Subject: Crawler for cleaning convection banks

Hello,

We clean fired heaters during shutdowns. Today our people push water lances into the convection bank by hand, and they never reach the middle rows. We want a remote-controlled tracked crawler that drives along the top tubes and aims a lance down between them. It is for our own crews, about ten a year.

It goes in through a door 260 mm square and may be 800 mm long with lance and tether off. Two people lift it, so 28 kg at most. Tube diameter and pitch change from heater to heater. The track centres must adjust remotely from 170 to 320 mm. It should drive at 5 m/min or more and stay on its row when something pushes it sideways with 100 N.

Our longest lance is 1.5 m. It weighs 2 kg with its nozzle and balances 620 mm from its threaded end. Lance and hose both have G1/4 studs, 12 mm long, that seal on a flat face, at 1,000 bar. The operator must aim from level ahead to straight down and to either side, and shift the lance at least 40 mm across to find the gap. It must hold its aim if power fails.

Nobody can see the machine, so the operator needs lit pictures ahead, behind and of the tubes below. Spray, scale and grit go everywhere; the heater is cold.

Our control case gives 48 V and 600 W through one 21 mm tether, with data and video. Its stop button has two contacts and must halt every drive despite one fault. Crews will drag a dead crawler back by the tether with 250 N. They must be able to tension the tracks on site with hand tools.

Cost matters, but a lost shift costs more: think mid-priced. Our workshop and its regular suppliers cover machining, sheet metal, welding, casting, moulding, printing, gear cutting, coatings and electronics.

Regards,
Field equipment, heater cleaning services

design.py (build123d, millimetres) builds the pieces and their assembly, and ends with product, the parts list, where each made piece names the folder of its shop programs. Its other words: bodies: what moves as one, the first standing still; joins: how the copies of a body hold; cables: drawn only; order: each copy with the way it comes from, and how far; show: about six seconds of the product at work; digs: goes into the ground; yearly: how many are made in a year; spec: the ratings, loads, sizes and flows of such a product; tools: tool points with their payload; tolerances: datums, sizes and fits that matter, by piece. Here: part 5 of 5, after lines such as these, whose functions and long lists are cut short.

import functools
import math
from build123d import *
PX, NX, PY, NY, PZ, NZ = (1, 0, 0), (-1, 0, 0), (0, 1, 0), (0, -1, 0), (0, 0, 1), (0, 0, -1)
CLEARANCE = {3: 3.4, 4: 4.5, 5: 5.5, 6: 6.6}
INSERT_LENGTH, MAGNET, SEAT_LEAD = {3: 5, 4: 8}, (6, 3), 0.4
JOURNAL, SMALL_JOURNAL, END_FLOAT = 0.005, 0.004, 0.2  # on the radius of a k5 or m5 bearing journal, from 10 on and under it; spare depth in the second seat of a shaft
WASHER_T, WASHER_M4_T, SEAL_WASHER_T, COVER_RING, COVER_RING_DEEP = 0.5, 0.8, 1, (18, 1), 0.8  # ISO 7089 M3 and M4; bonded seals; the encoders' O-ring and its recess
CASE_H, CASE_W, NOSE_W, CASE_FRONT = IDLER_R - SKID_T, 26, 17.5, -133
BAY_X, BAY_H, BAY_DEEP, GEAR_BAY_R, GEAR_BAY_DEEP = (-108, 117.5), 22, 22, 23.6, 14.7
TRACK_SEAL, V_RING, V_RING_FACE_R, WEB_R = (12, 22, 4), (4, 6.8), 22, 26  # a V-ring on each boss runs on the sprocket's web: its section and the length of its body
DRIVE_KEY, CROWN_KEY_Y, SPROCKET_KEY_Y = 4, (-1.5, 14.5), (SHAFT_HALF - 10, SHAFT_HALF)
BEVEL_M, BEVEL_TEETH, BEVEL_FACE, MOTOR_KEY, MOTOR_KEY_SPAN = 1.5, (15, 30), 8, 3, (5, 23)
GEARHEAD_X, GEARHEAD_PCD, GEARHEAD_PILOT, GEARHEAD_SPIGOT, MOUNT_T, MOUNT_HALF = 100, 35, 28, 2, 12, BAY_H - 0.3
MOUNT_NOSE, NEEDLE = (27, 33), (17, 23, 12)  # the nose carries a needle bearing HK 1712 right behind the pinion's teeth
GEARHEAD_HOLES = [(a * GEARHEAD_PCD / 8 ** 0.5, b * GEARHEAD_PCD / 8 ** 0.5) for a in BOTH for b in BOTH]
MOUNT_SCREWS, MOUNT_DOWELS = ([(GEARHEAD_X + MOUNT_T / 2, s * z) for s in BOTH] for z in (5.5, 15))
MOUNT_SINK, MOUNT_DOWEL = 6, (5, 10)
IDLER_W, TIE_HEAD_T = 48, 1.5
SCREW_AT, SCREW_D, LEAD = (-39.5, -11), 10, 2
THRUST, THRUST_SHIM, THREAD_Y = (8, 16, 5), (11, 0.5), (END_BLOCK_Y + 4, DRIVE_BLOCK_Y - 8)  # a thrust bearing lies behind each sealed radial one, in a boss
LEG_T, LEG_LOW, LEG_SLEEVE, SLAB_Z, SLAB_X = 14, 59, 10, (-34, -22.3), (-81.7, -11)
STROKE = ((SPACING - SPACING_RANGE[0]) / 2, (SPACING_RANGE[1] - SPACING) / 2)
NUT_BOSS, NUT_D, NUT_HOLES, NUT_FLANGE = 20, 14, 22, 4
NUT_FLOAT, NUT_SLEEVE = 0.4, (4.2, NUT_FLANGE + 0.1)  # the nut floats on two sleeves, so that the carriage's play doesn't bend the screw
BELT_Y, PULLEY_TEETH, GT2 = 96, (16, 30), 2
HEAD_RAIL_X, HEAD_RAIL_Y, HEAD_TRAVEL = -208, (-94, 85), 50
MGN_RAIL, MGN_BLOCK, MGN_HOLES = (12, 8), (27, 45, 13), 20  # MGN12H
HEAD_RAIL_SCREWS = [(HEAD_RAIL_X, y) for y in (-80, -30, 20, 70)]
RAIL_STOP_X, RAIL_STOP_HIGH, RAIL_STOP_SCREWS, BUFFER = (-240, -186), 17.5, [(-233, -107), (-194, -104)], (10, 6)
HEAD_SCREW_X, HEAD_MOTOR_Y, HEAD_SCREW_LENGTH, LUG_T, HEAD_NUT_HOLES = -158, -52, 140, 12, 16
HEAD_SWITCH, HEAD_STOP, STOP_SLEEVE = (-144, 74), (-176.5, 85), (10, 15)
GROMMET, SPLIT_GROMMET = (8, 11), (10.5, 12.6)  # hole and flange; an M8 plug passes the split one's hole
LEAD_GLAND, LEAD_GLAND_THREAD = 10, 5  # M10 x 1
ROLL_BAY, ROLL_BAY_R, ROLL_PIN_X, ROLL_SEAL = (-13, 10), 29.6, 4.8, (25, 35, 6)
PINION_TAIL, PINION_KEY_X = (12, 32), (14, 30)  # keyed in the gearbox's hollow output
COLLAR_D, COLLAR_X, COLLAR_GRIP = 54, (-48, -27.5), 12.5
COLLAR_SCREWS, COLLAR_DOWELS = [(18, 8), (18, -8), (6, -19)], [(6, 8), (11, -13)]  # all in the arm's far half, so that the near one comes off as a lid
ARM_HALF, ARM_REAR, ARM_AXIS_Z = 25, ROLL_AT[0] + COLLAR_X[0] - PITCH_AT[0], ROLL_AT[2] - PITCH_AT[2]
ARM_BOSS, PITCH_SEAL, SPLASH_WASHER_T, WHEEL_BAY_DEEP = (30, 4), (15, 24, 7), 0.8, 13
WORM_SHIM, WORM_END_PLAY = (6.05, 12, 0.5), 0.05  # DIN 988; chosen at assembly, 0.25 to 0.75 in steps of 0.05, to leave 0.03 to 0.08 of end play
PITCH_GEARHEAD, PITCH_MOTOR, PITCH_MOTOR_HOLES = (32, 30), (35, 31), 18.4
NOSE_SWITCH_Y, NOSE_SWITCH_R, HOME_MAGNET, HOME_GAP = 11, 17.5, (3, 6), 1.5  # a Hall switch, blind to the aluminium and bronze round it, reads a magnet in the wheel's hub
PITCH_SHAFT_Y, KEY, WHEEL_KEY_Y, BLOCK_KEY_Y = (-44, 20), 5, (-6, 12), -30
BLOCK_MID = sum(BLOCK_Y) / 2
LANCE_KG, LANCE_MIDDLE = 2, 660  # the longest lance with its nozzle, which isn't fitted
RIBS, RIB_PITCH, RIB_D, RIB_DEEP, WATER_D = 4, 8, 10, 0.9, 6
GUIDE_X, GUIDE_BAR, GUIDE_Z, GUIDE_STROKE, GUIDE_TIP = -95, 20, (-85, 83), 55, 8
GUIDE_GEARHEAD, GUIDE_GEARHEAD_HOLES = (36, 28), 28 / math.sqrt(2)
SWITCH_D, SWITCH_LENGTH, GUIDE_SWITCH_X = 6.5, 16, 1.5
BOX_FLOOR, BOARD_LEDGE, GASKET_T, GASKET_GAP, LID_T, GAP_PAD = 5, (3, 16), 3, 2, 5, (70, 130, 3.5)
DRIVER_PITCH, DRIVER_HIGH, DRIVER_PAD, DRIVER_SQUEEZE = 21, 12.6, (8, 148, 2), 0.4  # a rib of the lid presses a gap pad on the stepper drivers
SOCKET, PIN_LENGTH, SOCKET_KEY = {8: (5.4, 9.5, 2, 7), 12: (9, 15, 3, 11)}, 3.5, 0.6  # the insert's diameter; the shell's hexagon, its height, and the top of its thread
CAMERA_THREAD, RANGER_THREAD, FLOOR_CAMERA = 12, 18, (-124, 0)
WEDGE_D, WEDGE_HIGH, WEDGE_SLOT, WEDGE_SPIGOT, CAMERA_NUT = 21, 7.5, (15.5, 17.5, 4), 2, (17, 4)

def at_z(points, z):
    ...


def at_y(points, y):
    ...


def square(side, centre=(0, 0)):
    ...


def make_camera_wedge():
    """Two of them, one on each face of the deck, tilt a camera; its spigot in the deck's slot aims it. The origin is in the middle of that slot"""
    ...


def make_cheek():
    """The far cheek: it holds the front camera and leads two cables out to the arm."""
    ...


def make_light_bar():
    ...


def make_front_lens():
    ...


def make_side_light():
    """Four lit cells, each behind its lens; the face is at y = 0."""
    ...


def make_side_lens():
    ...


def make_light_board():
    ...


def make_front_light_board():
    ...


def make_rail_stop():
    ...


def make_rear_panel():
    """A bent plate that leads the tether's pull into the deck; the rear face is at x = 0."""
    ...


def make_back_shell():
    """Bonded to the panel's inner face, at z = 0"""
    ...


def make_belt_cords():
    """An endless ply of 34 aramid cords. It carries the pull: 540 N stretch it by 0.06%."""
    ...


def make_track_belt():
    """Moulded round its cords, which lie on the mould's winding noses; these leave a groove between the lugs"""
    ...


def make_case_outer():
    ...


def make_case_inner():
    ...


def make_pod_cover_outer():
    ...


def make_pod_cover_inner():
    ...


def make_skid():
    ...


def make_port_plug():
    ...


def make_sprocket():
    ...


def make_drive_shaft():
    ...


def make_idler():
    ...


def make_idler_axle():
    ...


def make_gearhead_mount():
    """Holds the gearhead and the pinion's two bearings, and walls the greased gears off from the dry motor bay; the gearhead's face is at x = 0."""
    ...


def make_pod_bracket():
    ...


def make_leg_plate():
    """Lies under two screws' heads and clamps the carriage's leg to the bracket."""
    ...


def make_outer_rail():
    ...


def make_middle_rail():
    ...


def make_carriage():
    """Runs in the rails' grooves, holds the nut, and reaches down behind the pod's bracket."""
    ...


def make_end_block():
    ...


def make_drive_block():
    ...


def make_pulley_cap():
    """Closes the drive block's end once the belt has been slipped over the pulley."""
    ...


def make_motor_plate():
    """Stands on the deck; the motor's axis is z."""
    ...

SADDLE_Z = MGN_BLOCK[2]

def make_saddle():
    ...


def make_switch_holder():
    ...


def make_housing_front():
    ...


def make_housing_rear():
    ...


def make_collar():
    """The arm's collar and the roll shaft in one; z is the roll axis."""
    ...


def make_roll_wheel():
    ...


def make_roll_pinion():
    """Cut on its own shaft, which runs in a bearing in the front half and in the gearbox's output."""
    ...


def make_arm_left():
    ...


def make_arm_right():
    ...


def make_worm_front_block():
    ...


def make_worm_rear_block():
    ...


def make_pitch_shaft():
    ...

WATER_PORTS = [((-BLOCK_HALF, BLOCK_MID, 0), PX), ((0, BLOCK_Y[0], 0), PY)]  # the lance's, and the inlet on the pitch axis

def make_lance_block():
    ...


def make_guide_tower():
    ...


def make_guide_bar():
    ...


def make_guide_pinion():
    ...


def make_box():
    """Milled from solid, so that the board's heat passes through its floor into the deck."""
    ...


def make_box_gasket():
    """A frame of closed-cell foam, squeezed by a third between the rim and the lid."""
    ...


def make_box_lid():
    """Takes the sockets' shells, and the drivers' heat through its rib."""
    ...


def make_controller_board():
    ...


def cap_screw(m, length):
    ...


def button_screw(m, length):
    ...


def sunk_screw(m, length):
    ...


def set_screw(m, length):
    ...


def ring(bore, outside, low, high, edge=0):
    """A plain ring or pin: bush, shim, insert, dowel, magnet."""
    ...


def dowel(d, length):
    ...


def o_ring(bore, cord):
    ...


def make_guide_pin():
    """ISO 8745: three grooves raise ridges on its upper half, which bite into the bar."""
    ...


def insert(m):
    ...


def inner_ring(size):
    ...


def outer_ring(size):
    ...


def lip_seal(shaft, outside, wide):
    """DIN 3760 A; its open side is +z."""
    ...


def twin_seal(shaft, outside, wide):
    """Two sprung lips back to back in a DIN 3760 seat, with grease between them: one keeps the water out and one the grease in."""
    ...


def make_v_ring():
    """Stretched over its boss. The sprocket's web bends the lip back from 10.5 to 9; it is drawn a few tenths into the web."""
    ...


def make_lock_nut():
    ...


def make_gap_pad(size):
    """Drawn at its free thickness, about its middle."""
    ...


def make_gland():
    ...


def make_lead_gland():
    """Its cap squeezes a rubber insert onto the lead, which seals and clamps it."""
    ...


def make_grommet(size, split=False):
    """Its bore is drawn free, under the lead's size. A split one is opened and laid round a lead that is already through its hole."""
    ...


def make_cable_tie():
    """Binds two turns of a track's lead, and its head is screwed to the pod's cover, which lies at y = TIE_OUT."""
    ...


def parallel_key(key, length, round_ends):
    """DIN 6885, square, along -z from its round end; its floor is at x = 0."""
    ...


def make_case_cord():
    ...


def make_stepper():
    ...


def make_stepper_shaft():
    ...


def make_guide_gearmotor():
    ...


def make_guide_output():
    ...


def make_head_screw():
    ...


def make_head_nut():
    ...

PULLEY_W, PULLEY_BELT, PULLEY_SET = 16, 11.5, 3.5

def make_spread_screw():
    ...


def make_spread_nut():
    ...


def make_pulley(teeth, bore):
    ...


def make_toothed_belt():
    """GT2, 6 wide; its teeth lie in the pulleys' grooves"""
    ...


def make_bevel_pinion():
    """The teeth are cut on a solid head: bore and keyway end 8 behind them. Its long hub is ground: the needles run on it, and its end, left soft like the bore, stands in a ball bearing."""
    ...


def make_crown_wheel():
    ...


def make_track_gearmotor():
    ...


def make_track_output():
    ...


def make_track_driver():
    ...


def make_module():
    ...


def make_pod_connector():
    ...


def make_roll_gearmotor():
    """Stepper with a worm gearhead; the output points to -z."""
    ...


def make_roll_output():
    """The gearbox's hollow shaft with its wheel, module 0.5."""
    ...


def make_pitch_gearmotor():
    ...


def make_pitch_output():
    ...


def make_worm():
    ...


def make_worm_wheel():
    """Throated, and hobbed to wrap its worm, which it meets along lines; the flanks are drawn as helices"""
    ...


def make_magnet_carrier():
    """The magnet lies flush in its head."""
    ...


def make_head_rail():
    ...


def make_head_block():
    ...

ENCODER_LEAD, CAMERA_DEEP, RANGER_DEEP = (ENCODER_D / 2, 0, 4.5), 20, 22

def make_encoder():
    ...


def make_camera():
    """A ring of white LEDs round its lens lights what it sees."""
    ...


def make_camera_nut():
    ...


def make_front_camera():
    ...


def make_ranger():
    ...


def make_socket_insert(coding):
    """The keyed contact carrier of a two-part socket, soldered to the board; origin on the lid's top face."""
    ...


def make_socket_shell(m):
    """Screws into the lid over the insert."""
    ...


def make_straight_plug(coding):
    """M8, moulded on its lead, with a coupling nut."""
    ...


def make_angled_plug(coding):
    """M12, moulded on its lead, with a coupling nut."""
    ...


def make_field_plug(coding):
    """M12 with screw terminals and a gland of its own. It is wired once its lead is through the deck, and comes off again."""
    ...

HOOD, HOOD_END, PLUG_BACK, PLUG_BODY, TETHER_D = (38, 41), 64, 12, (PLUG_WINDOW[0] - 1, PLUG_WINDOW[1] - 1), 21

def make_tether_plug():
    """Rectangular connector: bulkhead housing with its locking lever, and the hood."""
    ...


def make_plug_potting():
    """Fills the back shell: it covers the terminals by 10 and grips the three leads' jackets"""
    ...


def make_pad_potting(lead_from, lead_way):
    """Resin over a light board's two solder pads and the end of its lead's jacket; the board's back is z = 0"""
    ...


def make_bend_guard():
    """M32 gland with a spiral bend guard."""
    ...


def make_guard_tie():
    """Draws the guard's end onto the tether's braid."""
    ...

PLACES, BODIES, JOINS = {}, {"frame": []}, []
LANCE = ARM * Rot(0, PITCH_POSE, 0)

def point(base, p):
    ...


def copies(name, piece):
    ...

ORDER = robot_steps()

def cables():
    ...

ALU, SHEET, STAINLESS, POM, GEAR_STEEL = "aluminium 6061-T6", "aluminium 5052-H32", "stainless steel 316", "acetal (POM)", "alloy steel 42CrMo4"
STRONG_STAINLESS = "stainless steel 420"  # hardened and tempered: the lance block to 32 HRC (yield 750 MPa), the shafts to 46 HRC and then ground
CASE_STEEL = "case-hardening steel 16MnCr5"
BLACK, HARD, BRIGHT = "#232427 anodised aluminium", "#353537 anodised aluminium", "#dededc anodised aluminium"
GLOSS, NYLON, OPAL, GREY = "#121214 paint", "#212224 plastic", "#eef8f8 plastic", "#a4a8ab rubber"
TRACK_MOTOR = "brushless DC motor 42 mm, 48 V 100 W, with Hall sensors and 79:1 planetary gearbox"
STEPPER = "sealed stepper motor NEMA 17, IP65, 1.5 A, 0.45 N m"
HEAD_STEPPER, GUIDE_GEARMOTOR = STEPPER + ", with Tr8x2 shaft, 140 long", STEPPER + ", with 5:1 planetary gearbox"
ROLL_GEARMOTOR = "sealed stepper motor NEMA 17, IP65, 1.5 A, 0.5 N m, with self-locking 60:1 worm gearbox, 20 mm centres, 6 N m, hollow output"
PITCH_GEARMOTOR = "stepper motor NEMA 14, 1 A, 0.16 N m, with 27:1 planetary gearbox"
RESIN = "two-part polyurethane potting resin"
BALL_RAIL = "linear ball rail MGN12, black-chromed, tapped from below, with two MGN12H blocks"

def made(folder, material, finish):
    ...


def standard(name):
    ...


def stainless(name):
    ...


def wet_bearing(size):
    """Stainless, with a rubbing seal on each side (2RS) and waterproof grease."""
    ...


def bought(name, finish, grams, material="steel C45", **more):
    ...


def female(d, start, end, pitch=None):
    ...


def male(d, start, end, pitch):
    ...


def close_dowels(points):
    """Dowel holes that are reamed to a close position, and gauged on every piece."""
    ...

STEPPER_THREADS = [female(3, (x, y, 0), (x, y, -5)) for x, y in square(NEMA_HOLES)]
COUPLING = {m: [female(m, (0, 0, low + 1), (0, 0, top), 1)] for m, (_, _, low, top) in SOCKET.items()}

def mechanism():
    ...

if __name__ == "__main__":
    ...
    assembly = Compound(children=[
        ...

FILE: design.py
        *copies("Cheek", make_cheek()),  # Cheek
        *copies("Light bar", make_light_bar()),  # Light bar
        *copies("Front lens", make_front_lens()),  # Front lens
        *copies("Side light", make_side_light()),  # Side light
        *copies("Side lens", make_side_lens()),  # Side lens
        *copies("Light board", make_light_board()),  # Light board
        *copies("Front light board", make_front_light_board()),  # Front light board
        *copies("Rail stop", make_rail_stop()),  # Rail stop
        *copies("Rear panel", make_rear_panel()),  # Rear panel
        *copies("Track belt", make_track_belt()),  # Track belt
        *copies("Belt cords", make_belt_cords()),  # Belt cords
        *copies("Case outer half", make_case_outer()),  # Case outer half
        *copies("Case inner half", make_case_inner()),  # Case inner half
        *copies("Pod cover outer", make_pod_cover_outer()),  # Pod cover outer
        *copies("Pod cover inner", make_pod_cover_inner()),  # Pod cover inner
        *copies("Skid", make_skid()),  # Skid
        *copies("Port plug", make_port_plug()),  # Port plug
        *copies("Sprocket", make_sprocket()),  # Sprocket
        *copies("Drive shaft", make_drive_shaft()),  # Drive shaft
        *copies("Idler", make_idler()),  # Idler
        *copies("Idler axle", make_idler_axle()),  # Idler axle
        *copies("Gearhead mount", make_gearhead_mount()),  # Gearhead mount
        *copies("Pod bracket", make_pod_bracket()),  # Pod bracket
        *copies("Leg plate", make_leg_plate()),  # Leg plate
        *copies("Outer rail", make_outer_rail()),  # Outer rail
        *copies("Middle rail", make_middle_rail()),  # Middle rail
        *copies("Carriage", make_carriage()),  # Carriage
        *copies("End block", make_end_block()),  # End block
        *copies("Drive block", make_drive_block()),  # Drive block
        *copies("Pulley cap", make_pulley_cap()),  # Pulley cap
        *copies("Motor plate", make_motor_plate()),  # Motor plate
        *copies("Saddle", make_saddle()),  # Saddle
        *copies("Switch holder", make_switch_holder()),  # Switch holder
        *copies("Housing front half", make_housing_front()),  # Housing front half
        *copies("Housing rear half", make_housing_rear()),  # Housing rear half
        *copies("Collar", make_collar()),  # Collar
        *copies("Roll wheel", make_roll_wheel()),  # Roll wheel
        *copies("Roll pinion", make_roll_pinion()),  # Roll pinion
        *copies("Arm left half", make_arm_left()),  # Arm left half
        *copies("Arm right half", make_arm_right()),  # Arm right half
        *copies("Worm front block", make_worm_front_block()),  # Worm front block
        *copies("Worm rear block", make_worm_rear_block()),  # Worm rear block
        *copies("Pitch shaft", make_pitch_shaft()),  # Pitch shaft
        *copies("Lance block", make_lance_block()),  # Lance block
        *copies("Guide tower", make_guide_tower()),  # Guide tower
        *copies("Guide bar", make_guide_bar()),  # Guide bar
        *copies("Guide pinion", make_guide_pinion()),  # Guide pinion
        *copies("Controller box", make_box()),  # Controller box
        *copies("Box gasket", make_box_gasket()),  # Box gasket
        *copies("Box lid", make_box_lid()),  # Box lid
        *copies("Controller board", make_controller_board()),  # Controller board
        *copies("Back shell", make_back_shell()),  # Back shell
        *copies("Camera wedge", make_camera_wedge()),  # Camera wedge
        *copies("Track gearmotor", make_track_gearmotor()),  # Track gearmotor
        *copies("Track gearmotor shaft", make_track_output()),  # Track gearmotor shaft
        *copies("Bevel pinion", make_bevel_pinion()),  # Bevel pinion
        *copies("Crown wheel", make_crown_wheel()),  # Crown wheel
        *copies("Track driver", make_track_driver()),  # Track driver
        *copies("Pod connector", make_pod_connector()),  # Pod connector
        *copies("Case cord", make_case_cord()),  # Case cord
        *copies("Track seal", lip_seal(*TRACK_SEAL)),  # Track seal
        *copies("V-ring", make_v_ring()),  # V-ring
        *copies("Roll seal", twin_seal(*ROLL_SEAL)),  # Roll seal
        *copies("Pitch seal", twin_seal(*PITCH_SEAL)),  # Pitch seal
        *copies("Splash washer", ring(PITCH_SEAL[0] + 0.1, ARM_BOSS[0], 0, SPLASH_WASHER_T)),  # Splash washer
        *copies("Leg sleeve", ring(CLEARANCE[6], LEG_SLEEVE, 0, LEG_T, 0.3)),  # Leg sleeve
        *copies("Idler shim", ring(12.1, 17, 0, CASE_W - IDLER_W / 2 - END_FLOAT)),  # Idler shim
        *copies("Stepper", make_stepper()),  # Stepper
        *copies("Stepper shaft", make_stepper_shaft()),  # Stepper shaft
        *copies("Guide gearmotor", make_guide_gearmotor()),  # Guide gearmotor
        *copies("Guide gearmotor shaft", make_guide_output()),  # Guide gearmotor shaft
        *copies("Head stepper", make_stepper()),  # Head stepper
        *copies("Head screw", make_head_screw()),  # Head screw
        *copies("Head nut", make_head_nut()),  # Head nut
        *copies("Spread screw", make_spread_screw()),  # Spread screw
        *copies("Spread nut", make_spread_nut()),  # Spread nut
        *copies("Nut sleeve", ring(3.1, NUT_SLEEVE[0], 0, NUT_SLEEVE[1])),  # Nut sleeve
        *copies("Screw thrust bearing", ring(THRUST[0] + 0.05, THRUST[1], 0, THRUST[2], 0.3)),  # Screw thrust bearing
        *copies("Thrust shim", ring(THRUST[0] + 0.1, THRUST_SHIM[0], 0, THRUST_SHIM[1])),  # Thrust shim
        *copies("Motor pulley", make_pulley(PULLEY_TEETH[0], 5)),  # Motor pulley
        *copies("Screw pulley", make_pulley(PULLEY_TEETH[1], 8)),  # Screw pulley
        *copies("Toothed belt", make_toothed_belt()),  # Toothed belt
        *copies("Head rail", make_head_rail()),  # Head rail
        *copies("Head rail block", make_head_block()),  # Head rail block
        *copies("Buffer", ring(0, BUFFER[0], 0, BUFFER[1], 1)),  # Buffer
        *copies("Roll gearmotor", make_roll_gearmotor()),  # Roll gearmotor
        *copies("Roll gearmotor shaft", make_roll_output()),  # Roll gearmotor shaft
        *copies("Pitch gearmotor", make_pitch_gearmotor()),  # Pitch gearmotor
        *copies("Pitch gearmotor shaft", make_pitch_output()),  # Pitch gearmotor shaft
        *copies("Worm", make_worm()),  # Worm
        *copies("Worm wheel", make_worm_wheel()),  # Worm wheel
        *copies("Worm shim", ring(*WORM_SHIM[:2], 0, WORM_SHIM[2])),  # Worm shim
        *copies("Front thrust bearing", ring(6.05, 14, 0, 5, 0.3)),  # Front thrust bearing
        *copies("Rear thrust bearing", ring(10.05, 18, 0, 5.5, 0.3)),  # Rear thrust bearing
        *copies("Worm front bush", ring(6, 8.03, 0, 6, 0.3)),  # Worm front bush
        *copies("Worm rear bush", ring(10, 12.03, 0, 8, 0.3)),  # Worm rear bush
        *copies("Wheel key", parallel_key(KEY, WHEEL_KEY_Y[1] - WHEEL_KEY_Y[0], 2)),  # Wheel key
        *copies("Crown key", parallel_key(DRIVE_KEY, CROWN_KEY_Y[1] - CROWN_KEY_Y[0], 2)),  # Crown key
        *copies("Sprocket key", parallel_key(DRIVE_KEY, SPROCKET_KEY_Y[1] - SPROCKET_KEY_Y[0], 1)),  # Sprocket key
        *copies("Pinion key", parallel_key(MOTOR_KEY, PINION_KEY_X[1] - PINION_KEY_X[0], 2)),  # Pinion key
        *copies("Block key", parallel_key(KEY, BLOCK_KEY_Y - PITCH_SHAFT_Y[0], 1)),  # Block key
        *copies("Encoder", make_encoder()),  # Encoder
        *copies("Hall switch", ring(0, SWITCH_D, 0, SWITCH_LENGTH, 0.4)),  # Hall switch
        *copies("Proximity switch", ring(0, SWITCH_D, 0, SWITCH_LENGTH, 0.4)),  # Proximity switch
        *copies("Camera", make_camera()),  # Camera

        *copies("Camera nut", make_camera_nut()),  # Camera nut
        *copies("Front camera", make_front_camera()),  # Front camera
        *copies("Distance sensor", make_ranger()),  # Distance sensor
        *copies("Converter", make_module()),  # Converter
        *copies("Video encoder", make_module()),  # Video encoder
        *copies("Tether plug", make_tether_plug()),  # Tether plug
        *copies("Plug potting", make_plug_potting()),  # Plug potting
        *copies("Light potting", make_pad_potting((0, 0, 1.4), PX)),  # Light potting
        *copies("Front light potting", make_pad_potting((0, 0, 0), PZ)),  # Front light potting
        *copies("Bend guard", make_bend_guard()),  # Bend guard
        *copies("Guard tie", make_guard_tie()),  # Guard tie
        *copies("Grommet", make_grommet(GROMMET)),  # Grommet
        *copies("Split grommet", make_grommet(SPLIT_GROMMET, split=True)),  # Split grommet
        *copies("Cable tie", make_cable_tie()),  # Cable tie
        *copies("Gland", make_gland()),  # Gland
        *copies("Lead gland", make_lead_gland()),  # Lead gland
        *copies("Magnet", ring(0, MAGNET[0], 0, MAGNET[1], 0.15)),  # Magnet
        *copies("Home magnet", ring(0, HOME_MAGNET[0], 0, HOME_MAGNET[1], 0.15)),  # Home magnet
        *copies("Encoder magnet", ring(0, MAGNET[0], 0, MAGNET[1], 0.15)),  # Encoder magnet
        *copies("Magnet carrier", make_magnet_carrier()),  # Magnet carrier
        *copies("Bearing 688 outer", outer_ring("688")),  # Bearing 688 outer
        *copies("Bearing 688 inner", inner_ring("688")),  # Bearing 688 inner
        *copies("Bearing 6802 outer", outer_ring("6802")),  # Bearing 6802 outer
        *copies("Bearing 6802 inner", inner_ring("6802")),  # Bearing 6802 inner
        *copies("Needle bearing", ring(NEEDLE[0] + 0.02, NEEDLE[1], 0, NEEDLE[2], 0.5)),  # Needle bearing
        *copies("Bearing 6900 outer", outer_ring("6900")),  # Bearing 6900 outer
        *copies("Bearing 6900 inner", inner_ring("6900")),  # Bearing 6900 inner
        *copies("Bearing 6901 outer", outer_ring("6901")),  # Bearing 6901 outer
        *copies("Bearing 6901 inner", inner_ring("6901")),  # Bearing 6901 inner
        *copies("Bearing 6001 outer", outer_ring("6001")),  # Bearing 6001 outer
        *copies("Bearing 6001 inner", inner_ring("6001")),  # Bearing 6001 inner
        *copies("Bearing 6902 outer", outer_ring("6902")),  # Bearing 6902 outer
        *copies("Bearing 6902 inner", inner_ring("6902")),  # Bearing 6902 inner
        *copies("Bearing 6804 outer", outer_ring("6804")),  # Bearing 6804 outer
        *copies("Bearing 6804 inner", inner_ring("6804")),  # Bearing 6804 inner
        *copies("Bearing 6805 outer", outer_ring("6805")),  # Bearing 6805 outer
        *copies("Bearing 6805 inner", inner_ring("6805")),  # Bearing 6805 inner
        *copies("Insert M3", insert(3)),  # Insert M3
        *copies("Insert M4", insert(4)),  # Insert M4
        *copies("Housing nut", make_lock_nut()),  # Housing nut
        *copies("Board screw", cap_screw(3, 6)),  # Board screw
        *copies("Washer M3", ring(3.2, 7, 0, WASHER_T)),  # Washer M3
        *copies("Washer M4", ring(4.3, 9, 0, WASHER_M4_T)),  # Washer M4
        *copies("Seal washer M4", ring(4.5, 7, 0, SEAL_WASHER_T)),  # Seal washer M4
        *copies("Seal washer M6", ring(6.7, 10, 0, SEAL_WASHER_T)),  # Seal washer M6
        *copies("Encoder ring", o_ring(*COVER_RING)),  # Encoder ring
        *copies("Stop sleeve", ring(5.3, STOP_SLEEVE[0], 0, STOP_SLEEVE[1], 0.3)),  # Stop sleeve
        *copies("Gap pad", make_gap_pad(GAP_PAD)),  # Gap pad
        *copies("Driver pad", make_gap_pad(DRIVER_PAD)),  # Driver pad
        *copies("Socket insert M8", make_socket_insert("M8")),  # Socket insert M8
        *copies("Socket shell M8", make_socket_shell(8)),  # Socket shell M8
        *copies("Plug M8", make_straight_plug("M8")),  # Plug M8
        *copies("Socket insert M8 3-pole", make_socket_insert("M8 3-pole")),  # Socket insert M8 3-pole
        *copies("Plug M8 3-pole", make_straight_plug("M8 3-pole")),  # Plug M8 3-pole
        *copies("Socket insert M8 5-pole", make_socket_insert("M8 5-pole")),  # Socket insert M8 5-pole
        *copies("Plug M8 5-pole", make_straight_plug("M8 5-pole")),  # Plug M8 5-pole
        *copies("Socket insert M8 6-pole", make_socket_insert("M8 6-pole")),  # Socket insert M8 6-pole
        *copies("Plug M8 6-pole", make_straight_plug("M8 6-pole")),  # Plug M8 6-pole
        *copies("Socket insert M12", make_socket_insert("M12")),  # Socket insert M12
        *copies("Socket shell M12", make_socket_shell(12)),  # Socket shell M12
        *copies("Plug M12", make_field_plug("M12")),  # Plug M12
        *copies("Socket insert M12 L", make_socket_insert("M12 L")),  # Socket insert M12 L
        *copies("Plug M12 L", make_angled_plug("M12 L")),  # Plug M12 L
        *copies("Socket insert M12 A", make_socket_insert("M12 A")),  # Socket insert M12 A
        *copies("Plug M12 A", make_angled_plug("M12 A")),  # Plug M12 A
        *copies("Stop screw", cap_screw(5, 20)),  # Stop screw
        *copies("Test port screw", cap_screw(6, 12)),  # Test port screw
        *copies("Guide flag screw", sunk_screw(3, 8)),  # Guide flag screw
        *copies("Guide pin", make_guide_pin()),  # Guide pin
        *copies("Case dowel", dowel(3, 10)),  # Case dowel
        *copies("Mount dowel", dowel(*MOUNT_DOWEL)),  # Mount dowel
        *copies("Tie screw", button_screw(3, 8)),  # Tie screw
        *copies("Dowel 4x12", dowel(4, 12)),  # Dowel 4x12
        *copies("Stop pin", dowel(4, 14)),  # Stop pin
        *copies("Roll wheel pin", ring(3, 6.04, 0, 36, 0.6)),  # Roll wheel pin
        *copies("Driver screw", cap_screw(3, 8)),  # Driver screw
        *copies("Gearhead screw", cap_screw(4, 20)),  # Gearhead screw
        *copies("Mount screw", cap_screw(4, 20)),  # Mount screw
        *copies("Case screw", cap_screw(3, 20)),  # Case screw
        *copies("Skid screw", sunk_screw(3, 8)),  # Skid screw
        *copies("Tension screw", cap_screw(5, 30)),  # Tension screw
        *copies("Pod cover screw", cap_screw(3, 70)),  # Pod cover screw
        *copies("Bracket screw", sunk_screw(6, 16)),  # Bracket screw
        *copies("Leg screw", cap_screw(6, 25)),  # Leg screw
        *copies("Nut screw", cap_screw(3, 10)),  # Nut screw
        *copies("Rail screw", sunk_screw(5, 12)),  # Rail screw
        *copies("Block screw", cap_screw(4, 20)),  # Block screw
        *copies("Stepper screw", cap_screw(3, 12)),  # Stepper screw
        *copies("Guide motor screw", cap_screw(3, 10)),  # Guide motor screw
        *copies("Tower screw", cap_screw(4, 14)),  # Tower screw
        *copies("Screw M4x8", cap_screw(4, 8)),  # Screw M4x8
        *copies("Screw M4x10", cap_screw(4, 10)),  # Screw M4x10
        *copies("Screw M4x12", cap_screw(4, 12)),  # Screw M4x12
        *copies("Pitch motor screw", sunk_screw(3, 16)),  # Pitch motor screw
        *copies("Arm screw M5", cap_screw(5, 30)),  # Arm screw M5
        *copies("Arm screw M4", cap_screw(4, 30)),  # Arm screw M4
        *copies("Encoder screw", cap_screw(3, 8)),  # Encoder screw
        *copies("Collar screw", cap_screw(5, 20)),  # Collar screw
        *copies("Housing bolt", cap_screw(4, 45)),  # Housing bolt
        *copies("Rail block screw", sunk_screw(3, 8)),  # Rail block screw
        *copies("Saddle screw", sunk_screw(4, 12)),  # Saddle screw
        *copies("Head rail screw", button_screw(4, 10)),  # Head rail screw
        *copies("Head nut screw", cap_screw(3, 10)),  # Head nut screw
        *copies("Box screw", button_screw(4, 12)),  # Box screw
        *copies("Rail stop screw", cap_screw(4, 16)),  # Rail stop screw
        *copies("Cover screw", button_screw(4, 12)),  # Cover screw
        *copies("Motor plate screw", sunk_screw(4, 12)),  # Motor plate screw
        *copies("Set screw M3x5", set_screw(3, 5)),  # Set screw M3x5
        *copies("Set screw M3x6", set_screw(3, 6)),  # Set screw M3x6
        *copies("Set screw M4x5", set_screw(4, 5)),  # Set screw M4x5
        *copies("Set screw M5x12", set_screw(5, 12)),  # Set screw M5x12
    ])

product = {
    "name": "Tracked tube-bank cleaning crawler",
    "yearly": 10,
    "pieces": {
        "Deck": made("deck", ALU, "aluminium"),
        "Cover": made("cover", "PA12", GLOSS),
        "Cheek": made("cheek", "PA12", GLOSS),
        "Light bar": made("light_bar", "PA12", NYLON),
        "Front lens": made("front_lens", "acrylic", OPAL),
        "Side light": made("side_light", "PA12", "#c4d2d2 plastic"),
        "Side lens": made("side_lens", "acrylic", OPAL),
        "Light board": made("light_board", "FR4", "white plastic"),
        "Front light board": made("front_light_board", "FR4", "white plastic"),
        "Rail stop": made("rail_stop", "PA12", NYLON),
        "Rear panel": made("rear_panel", SHEET, BLACK),
        "Track belt": made("track_belt", "rubber NBR", "#202022 rubber"),
        "Belt cords": bought("endless aramid cord ply 1 x 47 x 877, 34 cords, dipped for rubber", "#b8a24a plastic", 30, "fabric"),
        "Case outer half": made("case_outer", ALU, BRIGHT),
        "Case inner half": made("case_inner", ALU, BLACK),
        "Pod cover outer": made("pod_cover_outer", POM, NYLON),
        "Pod cover inner": made("pod_cover_inner", POM, NYLON),
        "Skid": made("skid", POM, NYLON),
        "Port plug": made("port_plug", ALU, "aluminium"),
        "Sprocket": made("sprocket", "aluminium 7075-T6", BLACK),
        "Drive shaft": made("drive_shaft", STRONG_STAINLESS, "stainless steel"),
        "Idler": made("idler", ALU, BLACK),
        "Idler axle": made("idler_axle", STAINLESS, "stainless steel"),
        "Gearhead mount": made("gearhead_mount", ALU, "aluminium"),
        "Pod bracket": made("pod_bracket", ALU, BLACK),
        "Leg plate": made("leg_plate", ALU, BLACK),
        "Outer rail": made("outer_rail", ALU, HARD),
        "Middle rail": made("middle_rail", ALU, HARD),
        "Carriage": made("carriage", "PA12", NYLON),
        "End block": made("end_block", "PA12", NYLON),
        "Drive block": made("drive_block", "PA12", NYLON),
        "Pulley cap": made("pulley_cap", "PA12", NYLON),
        "Motor plate": made("motor_plate", ALU, "aluminium"),
        "Saddle": made("saddle", ALU, BLACK),
        "Switch holder": made("switch_holder", "PA12", NYLON),
        "Housing front half": made("housing_front", ALU, BLACK),
        "Housing rear half": made("housing_rear", ALU, BLACK),
        "Collar": made("collar", "aluminium 7075-T6", HARD),
        "Roll wheel": made("roll_wheel", GEAR_STEEL, "steel"),
        "Roll pinion": made("roll_pinion", GEAR_STEEL, "steel"),
        "Arm left half": made("arm_left", ALU, BLACK),
        "Arm right half": made("arm_right", ALU, BLACK),
        "Worm front block": made("worm_front_block", ALU, "aluminium"),
        "Worm rear block": made("worm_rear_block", ALU, "aluminium"),
        "Pitch shaft": made("pitch_shaft", STRONG_STAINLESS, "stainless steel"),
        "Lance block": made("lance_block", STRONG_STAINLESS, "stainless steel"),
        "Guide tower": made("guide_tower", "PA12", NYLON),
        "Guide bar": made("guide_bar", POM, NYLON),
        "Guide pinion": made("guide_pinion", "brass C360", "brass"),
        "Controller box": made("box", ALU, BLACK),
        "Box gasket": made("box_gasket", "foam", "black rubber"),
        "Box lid": made("box_lid", ALU, BLACK),
        "Controller board": made("controller_board", "FR4", "green plastic"),
        "Back shell": made("back_shell", "PA12", NYLON),
        "Camera wedge": made("camera_wedge", "PA12", NYLON),
        "Track gearmotor": bought(TRACK_MOTOR, "steel", 820, threads=[female(4, (x, y, 0), (x, y, -9)) for x, y in GEARHEAD_HOLES]),
        "Track gearmotor shaft": bought(TRACK_MOTOR, "steel", 30),
        "Bevel pinion": bought("bevel pinion, module 1.5, 15 teeth, case-hardened, with solid head, ground hub, blind bore and keyway", "steel", 50, CASE_STEEL),
        "Crown wheel": bought("bevel gear, module 1.5, 30 teeth, case-hardened, with keyway", "steel", 70, CASE_STEEL),
        "Track driver": bought("brushless servo driver 48 V 10 A, RS-485", "blue plastic", 30, "PC"),
        "Pod connector": bought("low-profile underwater bulkhead connector with face O-ring, 4 poles, 10 A", "black plastic", 45, "brass", threads=[male(12, (0, 0, 0), (0, 0, -17), 1)]),
        "Case cord": bought("O-ring cord NBR 1.2, vulcanised into a ring", "black rubber", 1, "rubber NBR"),
        "Track seal": bought("shaft seal 12 x 22 x 4 NBR, stainless garter", "black rubber", 2, "rubber NBR"),
        "V-ring": bought("V-ring seal VS-32 NBR", "black rubber", 3, "rubber NBR"),
        "Roll seal": bought("twin-lip shaft seal (form DC) 25 x 35 x 6 NBR, two stainless garters", "black rubber", 5, "rubber NBR"),
        "Pitch seal": bought("twin-lip shaft seal (form DC) 15 x 24 x 7 NBR, two stainless garters", "black rubber", 4, "rubber NBR"),
        "Splash washer": bought("washer 15.1 x 30 x 0.8, carbon-filled PTFE", "black plastic", 1, "PTFE"),
        "Leg sleeve": bought("compression limiter M6, 10 x 14", "stainless steel", 5, "stainless steel 304"),
        "Idler shim": bought("inner-ring spacer 12 x 17 x 1.8", "stainless steel", 2, "stainless steel 304"),
        "Stepper": bought(STEPPER, "blackened steel", 330, threads=STEPPER_THREADS),
        "Stepper shaft": bought(STEPPER, "steel", 15),
        "Guide gearmotor": bought(GUIDE_GEARMOTOR, "blackened steel", 490, threads=[female(3, (x, y, 0), (x, y, -7)) for x, y in square(GUIDE_GEARHEAD_HOLES)]),
        "Guide gearmotor shaft": bought(GUIDE_GEARMOTOR, "steel", 20),
        "Head stepper": bought(HEAD_STEPPER, "blackened steel", 330, threads=STEPPER_THREADS),
        "Head screw": bought(HEAD_STEPPER, "stainless steel", 60, "stainless steel 304", threads=[male(8, (0, 0, 3), (0, 0, HEAD_SCREW_LENGTH), LEAD)]),
        "Head nut": bought("flanged nut Tr8x2, bronze", "brass", 12, "phosphor bronze", threads=[female(8, (0, 0, -11), (0, 0, 3.5), LEAD)]),
        "Spread screw": bought("lead screw Tr10x2, stainless, with machined ends", "stainless steel", 115, "stainless steel 304", threads=[male(SCREW_D, (0, 0, THREAD_Y[0]), (0, 0, THREAD_Y[1]), LEAD)]),
        "Spread nut": bought("flanged nut Tr10x2, bronze", "brass", 22, "phosphor bronze", threads=[female(SCREW_D, (0, 0, 2 - NUT_BOSS), (0, 0, NUT_FLANGE), LEAD)]),
        "Nut sleeve": bought("spacer 3.1 x 4.2 x 4.1", "stainless steel", 0.2, "stainless steel 304"),
        "Screw thrust bearing": bought("stainless thrust ball bearing SF8-16M", "stainless steel", 4, "stainless steel 420"),
        "Thrust shim": bought("shim ring 8 x 11 x 0.5", "stainless steel", 0.2, "stainless steel 304"),
        "Motor pulley": bought("pulley GT2, 16 teeth, bore 5", "aluminium", 6, ALU, threads=[female(3, (2.5, 0, PULLEY_SET), (8, 0, PULLEY_SET))]),
        "Screw pulley": bought("pulley GT2, 30 teeth, bore 8", "aluminium", 9, ALU, threads=[female(3, (4, 0, PULLEY_SET), (8, 0, PULLEY_SET))]),
        "Toothed belt": bought("toothed belt GT2 124 x 6", "black rubber", 2, "rubber CR"),
        "Head rail": bought(BALL_RAIL, "blackened steel", 115, "stainless steel 420", threads=[female(4, (0, y, 0), (0, y, 6.5)) for _, y in HEAD_RAIL_SCREWS]),
        "Head rail block": bought(BALL_RAIL, "blackened steel", 54, "stainless steel 420", threads=[female(3, (x, y, SADDLE_Z), (x, y, SADDLE_Z - 4)) for x, y in square(MGN_HOLES)]),
        "Buffer": bought("rubber buffer 10 x 6", "black rubber", 1, "rubber NBR"),
        "Roll gearmotor": bought(ROLL_GEARMOTOR, "blackened steel", 720),
        "Roll gearmotor shaft": bought(ROLL_GEARMOTOR, "steel", 100),
        "Pitch gearmotor": bought(PITCH_GEARMOTOR, "blackened steel", 290, threads=[female(3, (x, y, 0), (x, y, -7)) for x, y in square(PITCH_MOTOR_HOLES)]),
        "Pitch gearmotor shaft": bought(PITCH_GEARMOTOR, "steel", 10),
        "Worm": bought("worm shaft, module 1.5, 22 pitch diameter, one start, hardened and ground, with machined ends", "steel", 60, CASE_STEEL),
        "Worm wheel": bought("throated worm wheel, module 1.5, 25 teeth, aluminium bronze CuAl10Fe5Ni5, lapped with its worm", "brass", 115, "aluminium bronze"),
        "Worm shim": bought("shim ring DIN 988 6 x 12 x 0.5, thickness chosen at assembly", "stainless steel", 0.3, "stainless steel 304"),
        "Front thrust bearing": bought("stainless thrust ball bearing SF6-14M", "stainless steel", 4, "stainless steel 420"),
        "Rear thrust bearing": bought("stainless thrust ball bearing SF10-18M", "stainless steel", 5, "stainless steel 420"),
        "Worm front bush": bought("sintered bronze bush 6 x 8 x 6", "brass", 1, "sintered bronze"),
        "Worm rear bush": bought("sintered bronze bush 10 x 12 x 8", "brass", 2, "sintered bronze"),
        "Wheel key": bought("parallel key DIN 6885 A 5 x 5 x 18", "stainless steel", 3, STRONG_STAINLESS),
        "Crown key": bought("parallel key DIN 6885 A 4 x 4 x 16", "stainless steel", 2, STRONG_STAINLESS),
        "Sprocket key": bought("parallel key DIN 6885 AB 4 x 4 x 10", "stainless steel", 1, STRONG_STAINLESS),
        "Pinion key": bought("parallel key DIN 6885 A 3 x 3 x 16", "stainless steel", 1, STRONG_STAINLESS),
        "Block key": bought("parallel key DIN 6885 AB 5 x 5 x 14", "stainless steel", 2, STRONG_STAINLESS),
        "Encoder": bought("magnetic absolute encoder 5 V, 12 bit, PWM output, IP68", "black plastic", 12, "PBT-GF30"),
        "Hall switch": bought("Hall switch 6.5 x 16, 5 to 24 V, IP67", "stainless steel", 4, "stainless steel 304"),
        "Proximity switch": bought("inductive proximity switch 6.5 x 16, 2 mm on all metals, 5 to 24 V, IP67", "stainless steel", 4, "stainless steel 304"),
        "Camera": bought("barrel camera M12 with a ring of white LEDs, 12 V 1.5 W, IP68", "black plastic", 18, "stainless steel 304", threads=[male(CAMERA_THREAD, (0, 0, 0), (0, 0, -CAMERA_DEEP), 1)]),
        "Camera nut": bought("thin nut M12 x 1, 17 across flats, 4 thick", "stainless steel", 4, "stainless steel 304", threads=[female(CAMERA_THREAD, (0, 0, 0), (0, 0, CAMERA_NUT[1]), 1)]),
        "Front camera": bought("camera 28 mm with plain 12 mm stem, 12 V 1 W, IP68", "black plastic", 30, ALU),
        "Distance sensor": bought("laser distance sensor M18, 24 V 1 W, IP67", "black plastic", 35, "PBT-GF30", threads=[male(RANGER_THREAD, (0, 0, 0), (0, 0, -RANGER_DEEP), 1)]),
        "Converter": bought("potted DC-DC converter 48 V to 24 V, 6 A", "aluminium", 160, ALU),
        "Video encoder": bought("five-channel video encoder with camera supply, 24 V 10 W, IP67", "grey paint", 110, ALU),
        "Tether plug": bought("rectangular connector, 12 poles, 16 A, bulkhead housing with hood", "#777b7c paint", 210, "aluminium A380", threads=[female(32, (0, 0, HOOD_END), (0, 0, HOOD_END - 12), 1.5)]),
        "Plug potting": bought(RESIN + ", 12 ml", "black rubber", 14, "TPU"),
        "Light potting": bought(RESIN + ", 0.25 ml", "black rubber", 0.3, "TPU"),
        "Front light potting": bought(RESIN + ", 0.3 ml", "black rubber", 0.3, "TPU"),
        "Bend guard": bought("cable gland M32 with spiral bend guard", NYLON, 45, "PA6", threads=[male(32, (0, 0, 0), (0, 0, -10), 1.5)]),
        "Guard tie": bought("cable tie 3.6 x 100", "black plastic", 0.5, "PA6"),
        "Grommet": bought("snap-in rubber grommet 4.2 x 8 for a 4 mm wall", "#3a3a3c rubber", 1, "rubber EPDM"),
        "Split grommet": bought("split snap-in rubber grommet 4.2 x 10.5 for a 4 mm wall", "#3a3a3c rubber", 1, "rubber EPDM"),
        "Cable tie": bought("cable tie 3.6 x 110 with a mounting head for M3", "black plastic", 1, "PA6"),
        "Gland": standard("GLAND M12"),
        "Lead gland": bought("cable gland M10 x 1 with O-ring, for leads of 4 to 6, IP68, black-chromed brass", "blackened steel", 9, "brass", threads=[male(LEAD_GLAND, (0, 0, 0), (0, 0, -LEAD_GLAND_THREAD), 1)]),
        "Magnet": standard("MAGNET 6x3"),  # axial, for the Hall switches
        "Home magnet": standard("MAGNET 3x6"),
        "Encoder magnet": bought("encoder magnet 6 x 3, NdFeB, diametrically magnetised", "nickel", 0.6),
        "Magnet carrier": bought("encoder magnet 6 x 2.5, diametrically magnetised, in an aluminium carrier with an 8 mm spigot", "aluminium", 2, ALU),
        "Bearing 688 outer": wet_bearing("688"),
        "Bearing 688 inner": wet_bearing("688"),
        "Bearing 6802 outer": standard("BEARING 6802"),
        "Bearing 6802 inner": standard("BEARING 6802"),
        "Needle bearing": bought("drawn cup needle bearing HK 1712", "steel", 12, "bearing steel 100Cr6"),
        "Bearing 6900 outer": standard("BEARING 6900"),
        "Bearing 6900 inner": standard("BEARING 6900"),
        "Bearing 6901 outer": standard("BEARING 6901"),
        "Bearing 6901 inner": standard("BEARING 6901"),
        "Bearing 6001 outer": wet_bearing("6001"),
        "Bearing 6001 inner": wet_bearing("6001"),
        "Bearing 6902 outer": standard("BEARING 6902"),
        "Bearing 6902 inner": standard("BEARING 6902"),
        "Bearing 6804 outer": standard("BEARING 6804"),
        "Bearing 6804 inner": standard("BEARING 6804"),
        "Bearing 6805 outer": standard("BEARING 6805"),
        "Bearing 6805 inner": standard("BEARING 6805"),
        "Insert M3": standard("INSERT M3x5"),
        "Insert M4": standard("INSERT M4x8"),
        "Housing nut": stainless("ISO10511 M4"),
        "Board screw": stainless("ISO4762 M3x6"),
        "Washer M3": stainless("ISO7089 M3"),
        "Washer M4": stainless("ISO7089 M4"),
        "Seal washer M4": bought("bonded sealing washer 4.5 x 7 x 1, stainless with NBR lip", "stainless steel", 0.2, STAINLESS),
        "Seal washer M6": bought("bonded sealing washer 6.7 x 10 x 1, stainless with NBR lip", "stainless steel", 0.3, STAINLESS),
        "Encoder ring": standard("ORING 18x1"),
        "Stop sleeve": bought("spacer 5.3 x 10 x 15", "stainless steel", 7, "stainless steel 304"),
        "Gap pad": bought("self-adhesive thermal gap pad 70 x 130 x 3.5, insulating", "blue rubber", 70, "silicone"),
        "Driver pad": bought("self-adhesive thermal gap pad 8 x 148 x 2, 5 W/mK, insulating", "blue rubber", 7, "silicone"),
        "Socket insert M8": bought("contact insert M8, 4 poles, 4 A, for board mounting", "black plastic", 2, "PBT-GF30 V0"),
        "Socket shell M8": bought("socket shell M8 with O-rings, IP67", "nickel", 4, "brass", threads=[male(8, (0, 0, 0), (0, 0, -LID_T), 1), male(8, (0, 0, SOCKET[8][2]), (0, 0, SOCKET[8][3]), 1)]),
        "Plug M8": bought("straight plug M8, 4 poles, 4 A, IP67, moulded on its lead", "black plastic", 6, "PA6", threads=COUPLING[8]),
        "Socket insert M8 3-pole": bought("contact insert M8, 3 poles, 4 A, for board mounting", "black plastic", 2, "PBT-GF30 V0"),
        "Plug M8 3-pole": bought("straight plug M8, 3 poles, 4 A, IP67, moulded on its lead", "black plastic", 6, "PA6", threads=COUPLING[8]),
        "Socket insert M8 5-pole": bought("contact insert M8 B-coded, 5 poles, 3 A, for board mounting", "black plastic", 2, "PBT-GF30 V0"),
        "Plug M8 5-pole": bought("straight plug M8 B-coded, 5 poles, 3 A, IP67, moulded on its lead", "black plastic", 6, "PA6", threads=COUPLING[8]),
        "Socket insert M8 6-pole": bought("contact insert M8, 6 poles, 1.5 A, for board mounting", "black plastic", 2, "PBT-GF30 V0"),
        "Plug M8 6-pole": bought("straight plug M8, 6 poles, 1.5 A, IP67, moulded on its lead", "black plastic", 6, "PA6", threads=COUPLING[8]),
        "Socket insert M12": bought("contact insert M12 T-coded, 4 poles, 12 A, for board mounting", "black plastic", 3, "PBT-GF30 V0"),
        "Socket shell M12": bought("socket shell M12 with O-rings, IP67", "nickel", 8, "brass", threads=[male(12, (0, 0, 0), (0, 0, -LID_T), 1), male(12, (0, 0, SOCKET[12][2]), (0, 0, SOCKET[12][3]), 1)]),
        "Plug M12": bought("angled plug M12 T-coded, 4 poles, 12 A, IP67, field-wireable, for leads of 6 to 8", "black plastic", 30, "PA6", threads=COUPLING[12]),
        "Socket insert M12 L": bought("contact insert M12 L-coded, 4 poles, 16 A, for board mounting", "black plastic", 3, "PBT-GF30 V0"),
        "Plug M12 L": bought("angled plug M12 L-coded, 4 poles, 16 A, IP67, moulded on its lead", "black plastic", 14, "PA6", threads=COUPLING[12]),
        "Socket insert M12 A": bought("contact insert M12 A-coded, 5 poles, 4 A, for board mounting", "black plastic", 3, "PBT-GF30 V0"),
        "Plug M12 A": bought("angled plug M12 A-coded, 5 poles, 4 A, IP67, moulded on its lead", "black plastic", 14, "PA6", threads=COUPLING[12]),
        "Stop screw": stainless("ISO4762 M5x20"),
        "Test port screw": stainless("ISO4762 M6x12"),
        "Guide flag screw": stainless("ISO10642 M3x8"),
        "Guide pin": bought("grooved pin ISO 8745 6 x 80, stainless, hardened to 48 HRC", "stainless steel", 18, "stainless steel 420"),
        "Case dowel": stainless("ISO2338 3x10"),
        "Mount dowel": stainless("ISO2338 5x10"),
        "Tie screw": stainless("ISO7380 M3x8"),
        "Dowel 4x12": stainless("ISO2338 4x12"),
        "Stop pin": stainless("ISO2338 4x14"),
        "Roll wheel pin": bought("coiled spring pin ISO 8748 6 x 36, heavy duty", "stainless steel", 6, "stainless steel 420"),
        "Driver screw": stainless("ISO4762 M3x8"),
        "Gearhead screw": stainless("ISO4762 M4x20"),
        "Mount screw": stainless("ISO4762 M4x20"),
        "Case screw": stainless("ISO4762 M3x20"),
        "Skid screw": stainless("ISO10642 M3x8"),
        "Tension screw": stainless("ISO4762 M5x30"),
        "Pod cover screw": stainless("ISO4762 M3x70"),
        "Bracket screw": stainless("ISO10642 M6x16"),
        "Leg screw": stainless("ISO4762 M6x25"),
        "Nut screw": stainless("ISO4762 M3x10"),
        "Rail screw": stainless("ISO10642 M5x12"),
        "Block screw": stainless("ISO4762 M4x20"),
        "Stepper screw": stainless("ISO4762 M3x12"),
        "Guide motor screw": stainless("ISO4762 M3x10"),
        "Tower screw": stainless("ISO4762 M4x14"),
        "Screw M4x8": stainless("ISO4762 M4x8"),
        "Screw M4x10": stainless("ISO4762 M4x10"),
        "Screw M4x12": stainless("ISO4762 M4x12"),
        "Pitch motor screw": stainless("ISO10642 M3x16"),
        "Arm screw M5": stainless("ISO4762 M5x30"),
        "Arm screw M4": stainless("ISO4762 M4x30"),
        "Encoder screw": stainless("ISO4762 M3x8"),
        "Collar screw": stainless("ISO4762 M5x20"),
        "Housing bolt": stainless("ISO4762 M4x45"),
        "Rail block screw": stainless("ISO10642 M3x8"),
        "Saddle screw": stainless("ISO10642 M4x12"),
        "Head rail screw": stainless("ISO7380 M4x10"),
        "Head nut screw": stainless("ISO4762 M3x10"),
        "Box screw": stainless("ISO7380 M4x12"),
        "Rail stop screw": stainless("ISO4762 M4x16"),
        "Cover screw": stainless("ISO7380 M4x12"),
        "Motor plate screw": stainless("ISO10642 M4x12"),
        "Set screw M3x5": stainless("ISO4026 M3x5"),
        "Set screw M3x6": stainless("ISO4026 M3x6"),
        "Set screw M4x5": stainless("ISO4026 M4x5"),
        "Set screw M5x12": stainless("ISO4026 M5x12"),
    },
    "bodies": BODIES,
    "joins": JOINS,
    "tolerances": {"Case inner half": close_dowels(at_y(MOUNT_DOWELS, BAY_DEEP + 2)),
                   "Gearhead mount": close_dowels([(x - GEARHEAD_X, BAY_DEEP - 2, z) for x, z in MOUNT_DOWELS]),
                   "Collar": close_dowels(at_z(COLLAR_DOWELS, COLLAR_X[0] + 2)),
                   "Arm right half": close_dowels([(ARM_REAR - 2, y, ARM_AXIS_Z + z) for y, z in COLLAR_DOWELS])},
    **mechanism(),
    "tools": [{"on": "Lance block-1", "at": point(LANCE, (-LANCE_MIDDLE, BLOCK_MID, 0)), "payload_kg": LANCE_KG}],  # the lance's centre of mass; its tip is 1500 from the block
    "digs": ["Guide pin-1", "Guide pin-2"],  # they drop between the tubes that the tracks stand on
    # Rails: 48 V, 16 A, isolated and fused in the control case, through the tether plug and the "tether" lead (two 16 A poles each way) to the controller board. From the board:
    #   48 V, 2 x 4.2 A at most, as set in the track drivers, each through a pole of either stop channel in series and an 8 A fuse, with RS-485, by the "track" leads to the driver in each pod,
    #     and on to its motor and Hall sensors;
    #   48 V through a 5 A fuse to the converter, and 24 V, 6 A back, by the "converter" lead; 24 V, 3 A through a relay of either stop channel and a soft start to seven stepper drivers,
    #     up to 1.5 A a phase, each with its own lead: head, roll, pitch, two spread and two guide motors. Worms and lead screws lock themselves, so there are no brakes;
    #   24 V, not cut by the stop, through a 1 A fuse to the video encoder (it feeds the five cameras and their LEDs, and has its own lead to the tether plug),
    #     and through a resetting fuse each to the distance sensor and the stop loops (0.1 A) and to the three light boards (0.2 A);
    #   5 V from one regulator to the processor, inside the box only; 5 V from a second, through a resetting fuse at each socket, to the two encoders, the four home switches
    #     and the four guide switches; the tracks run only while both guides read up or down.
    # The stop button is on the control case. Its two contacts have two cores each in the tether and the "stop and bus" lead: one breaks the plus of two relays' coils, the other the minus of the other two.
    # The lance's water comes by its own hose and swivel to the lance block; pump and dump valve stand outside.
    "cables": cables(),
    "order": ORDER,  # every screw into metal is set with medium thread locker
    "show": [{"move": {"left spread": 40, "right spread": 40}, "seconds": 0.8},
             {"move": {"front guide": GUIDE_STROKE, "rear guide": GUIDE_STROKE}, "seconds": 0.6},
             {"move": {"left track": 240, "right track": 240}, "seconds": 1},
             {"move": {"head slide": -HEAD_TRAVEL, "roll": 30}, "seconds": 0.8},
             {"move": {"pitch": -80}, "seconds": 0.9},
             {"move": {"head slide": 0, "roll": -30, "pitch": -30}, "seconds": 1},
             {"move": {"roll": 0, "pitch": 50, "front guide": 0, "rear guide": 0, "left spread": -STROKE[0], "right spread": -STROKE[0]}, "seconds": 1.4}],
    "spec": {"grams": 24500, "volts": 48, "watts": 600, "mates": [["Lance block-1", "G1/4"]],
             "flows": [{"of": "water", "bar": 1000, "in": point(LANCE, WATER_PORTS[1][0]), "out": point(LANCE, WATER_PORTS[0][0]), "bore": WATER_D}],
             "loads": [{"in": "Lance block-1", "bar": 1000}, {"joint": "pitch", "newton_metres": 30}, {"joint": "roll", "newton_metres": 20}, {"joint": "left track", "newton_metres": 21},
                       {"on": "Guide pin-1", "newtons": 100, "way": [0, 1, 0]}, {"on": "Tether plug-1", "newtons": 250, "way": [1, 0, 0]}]},
}
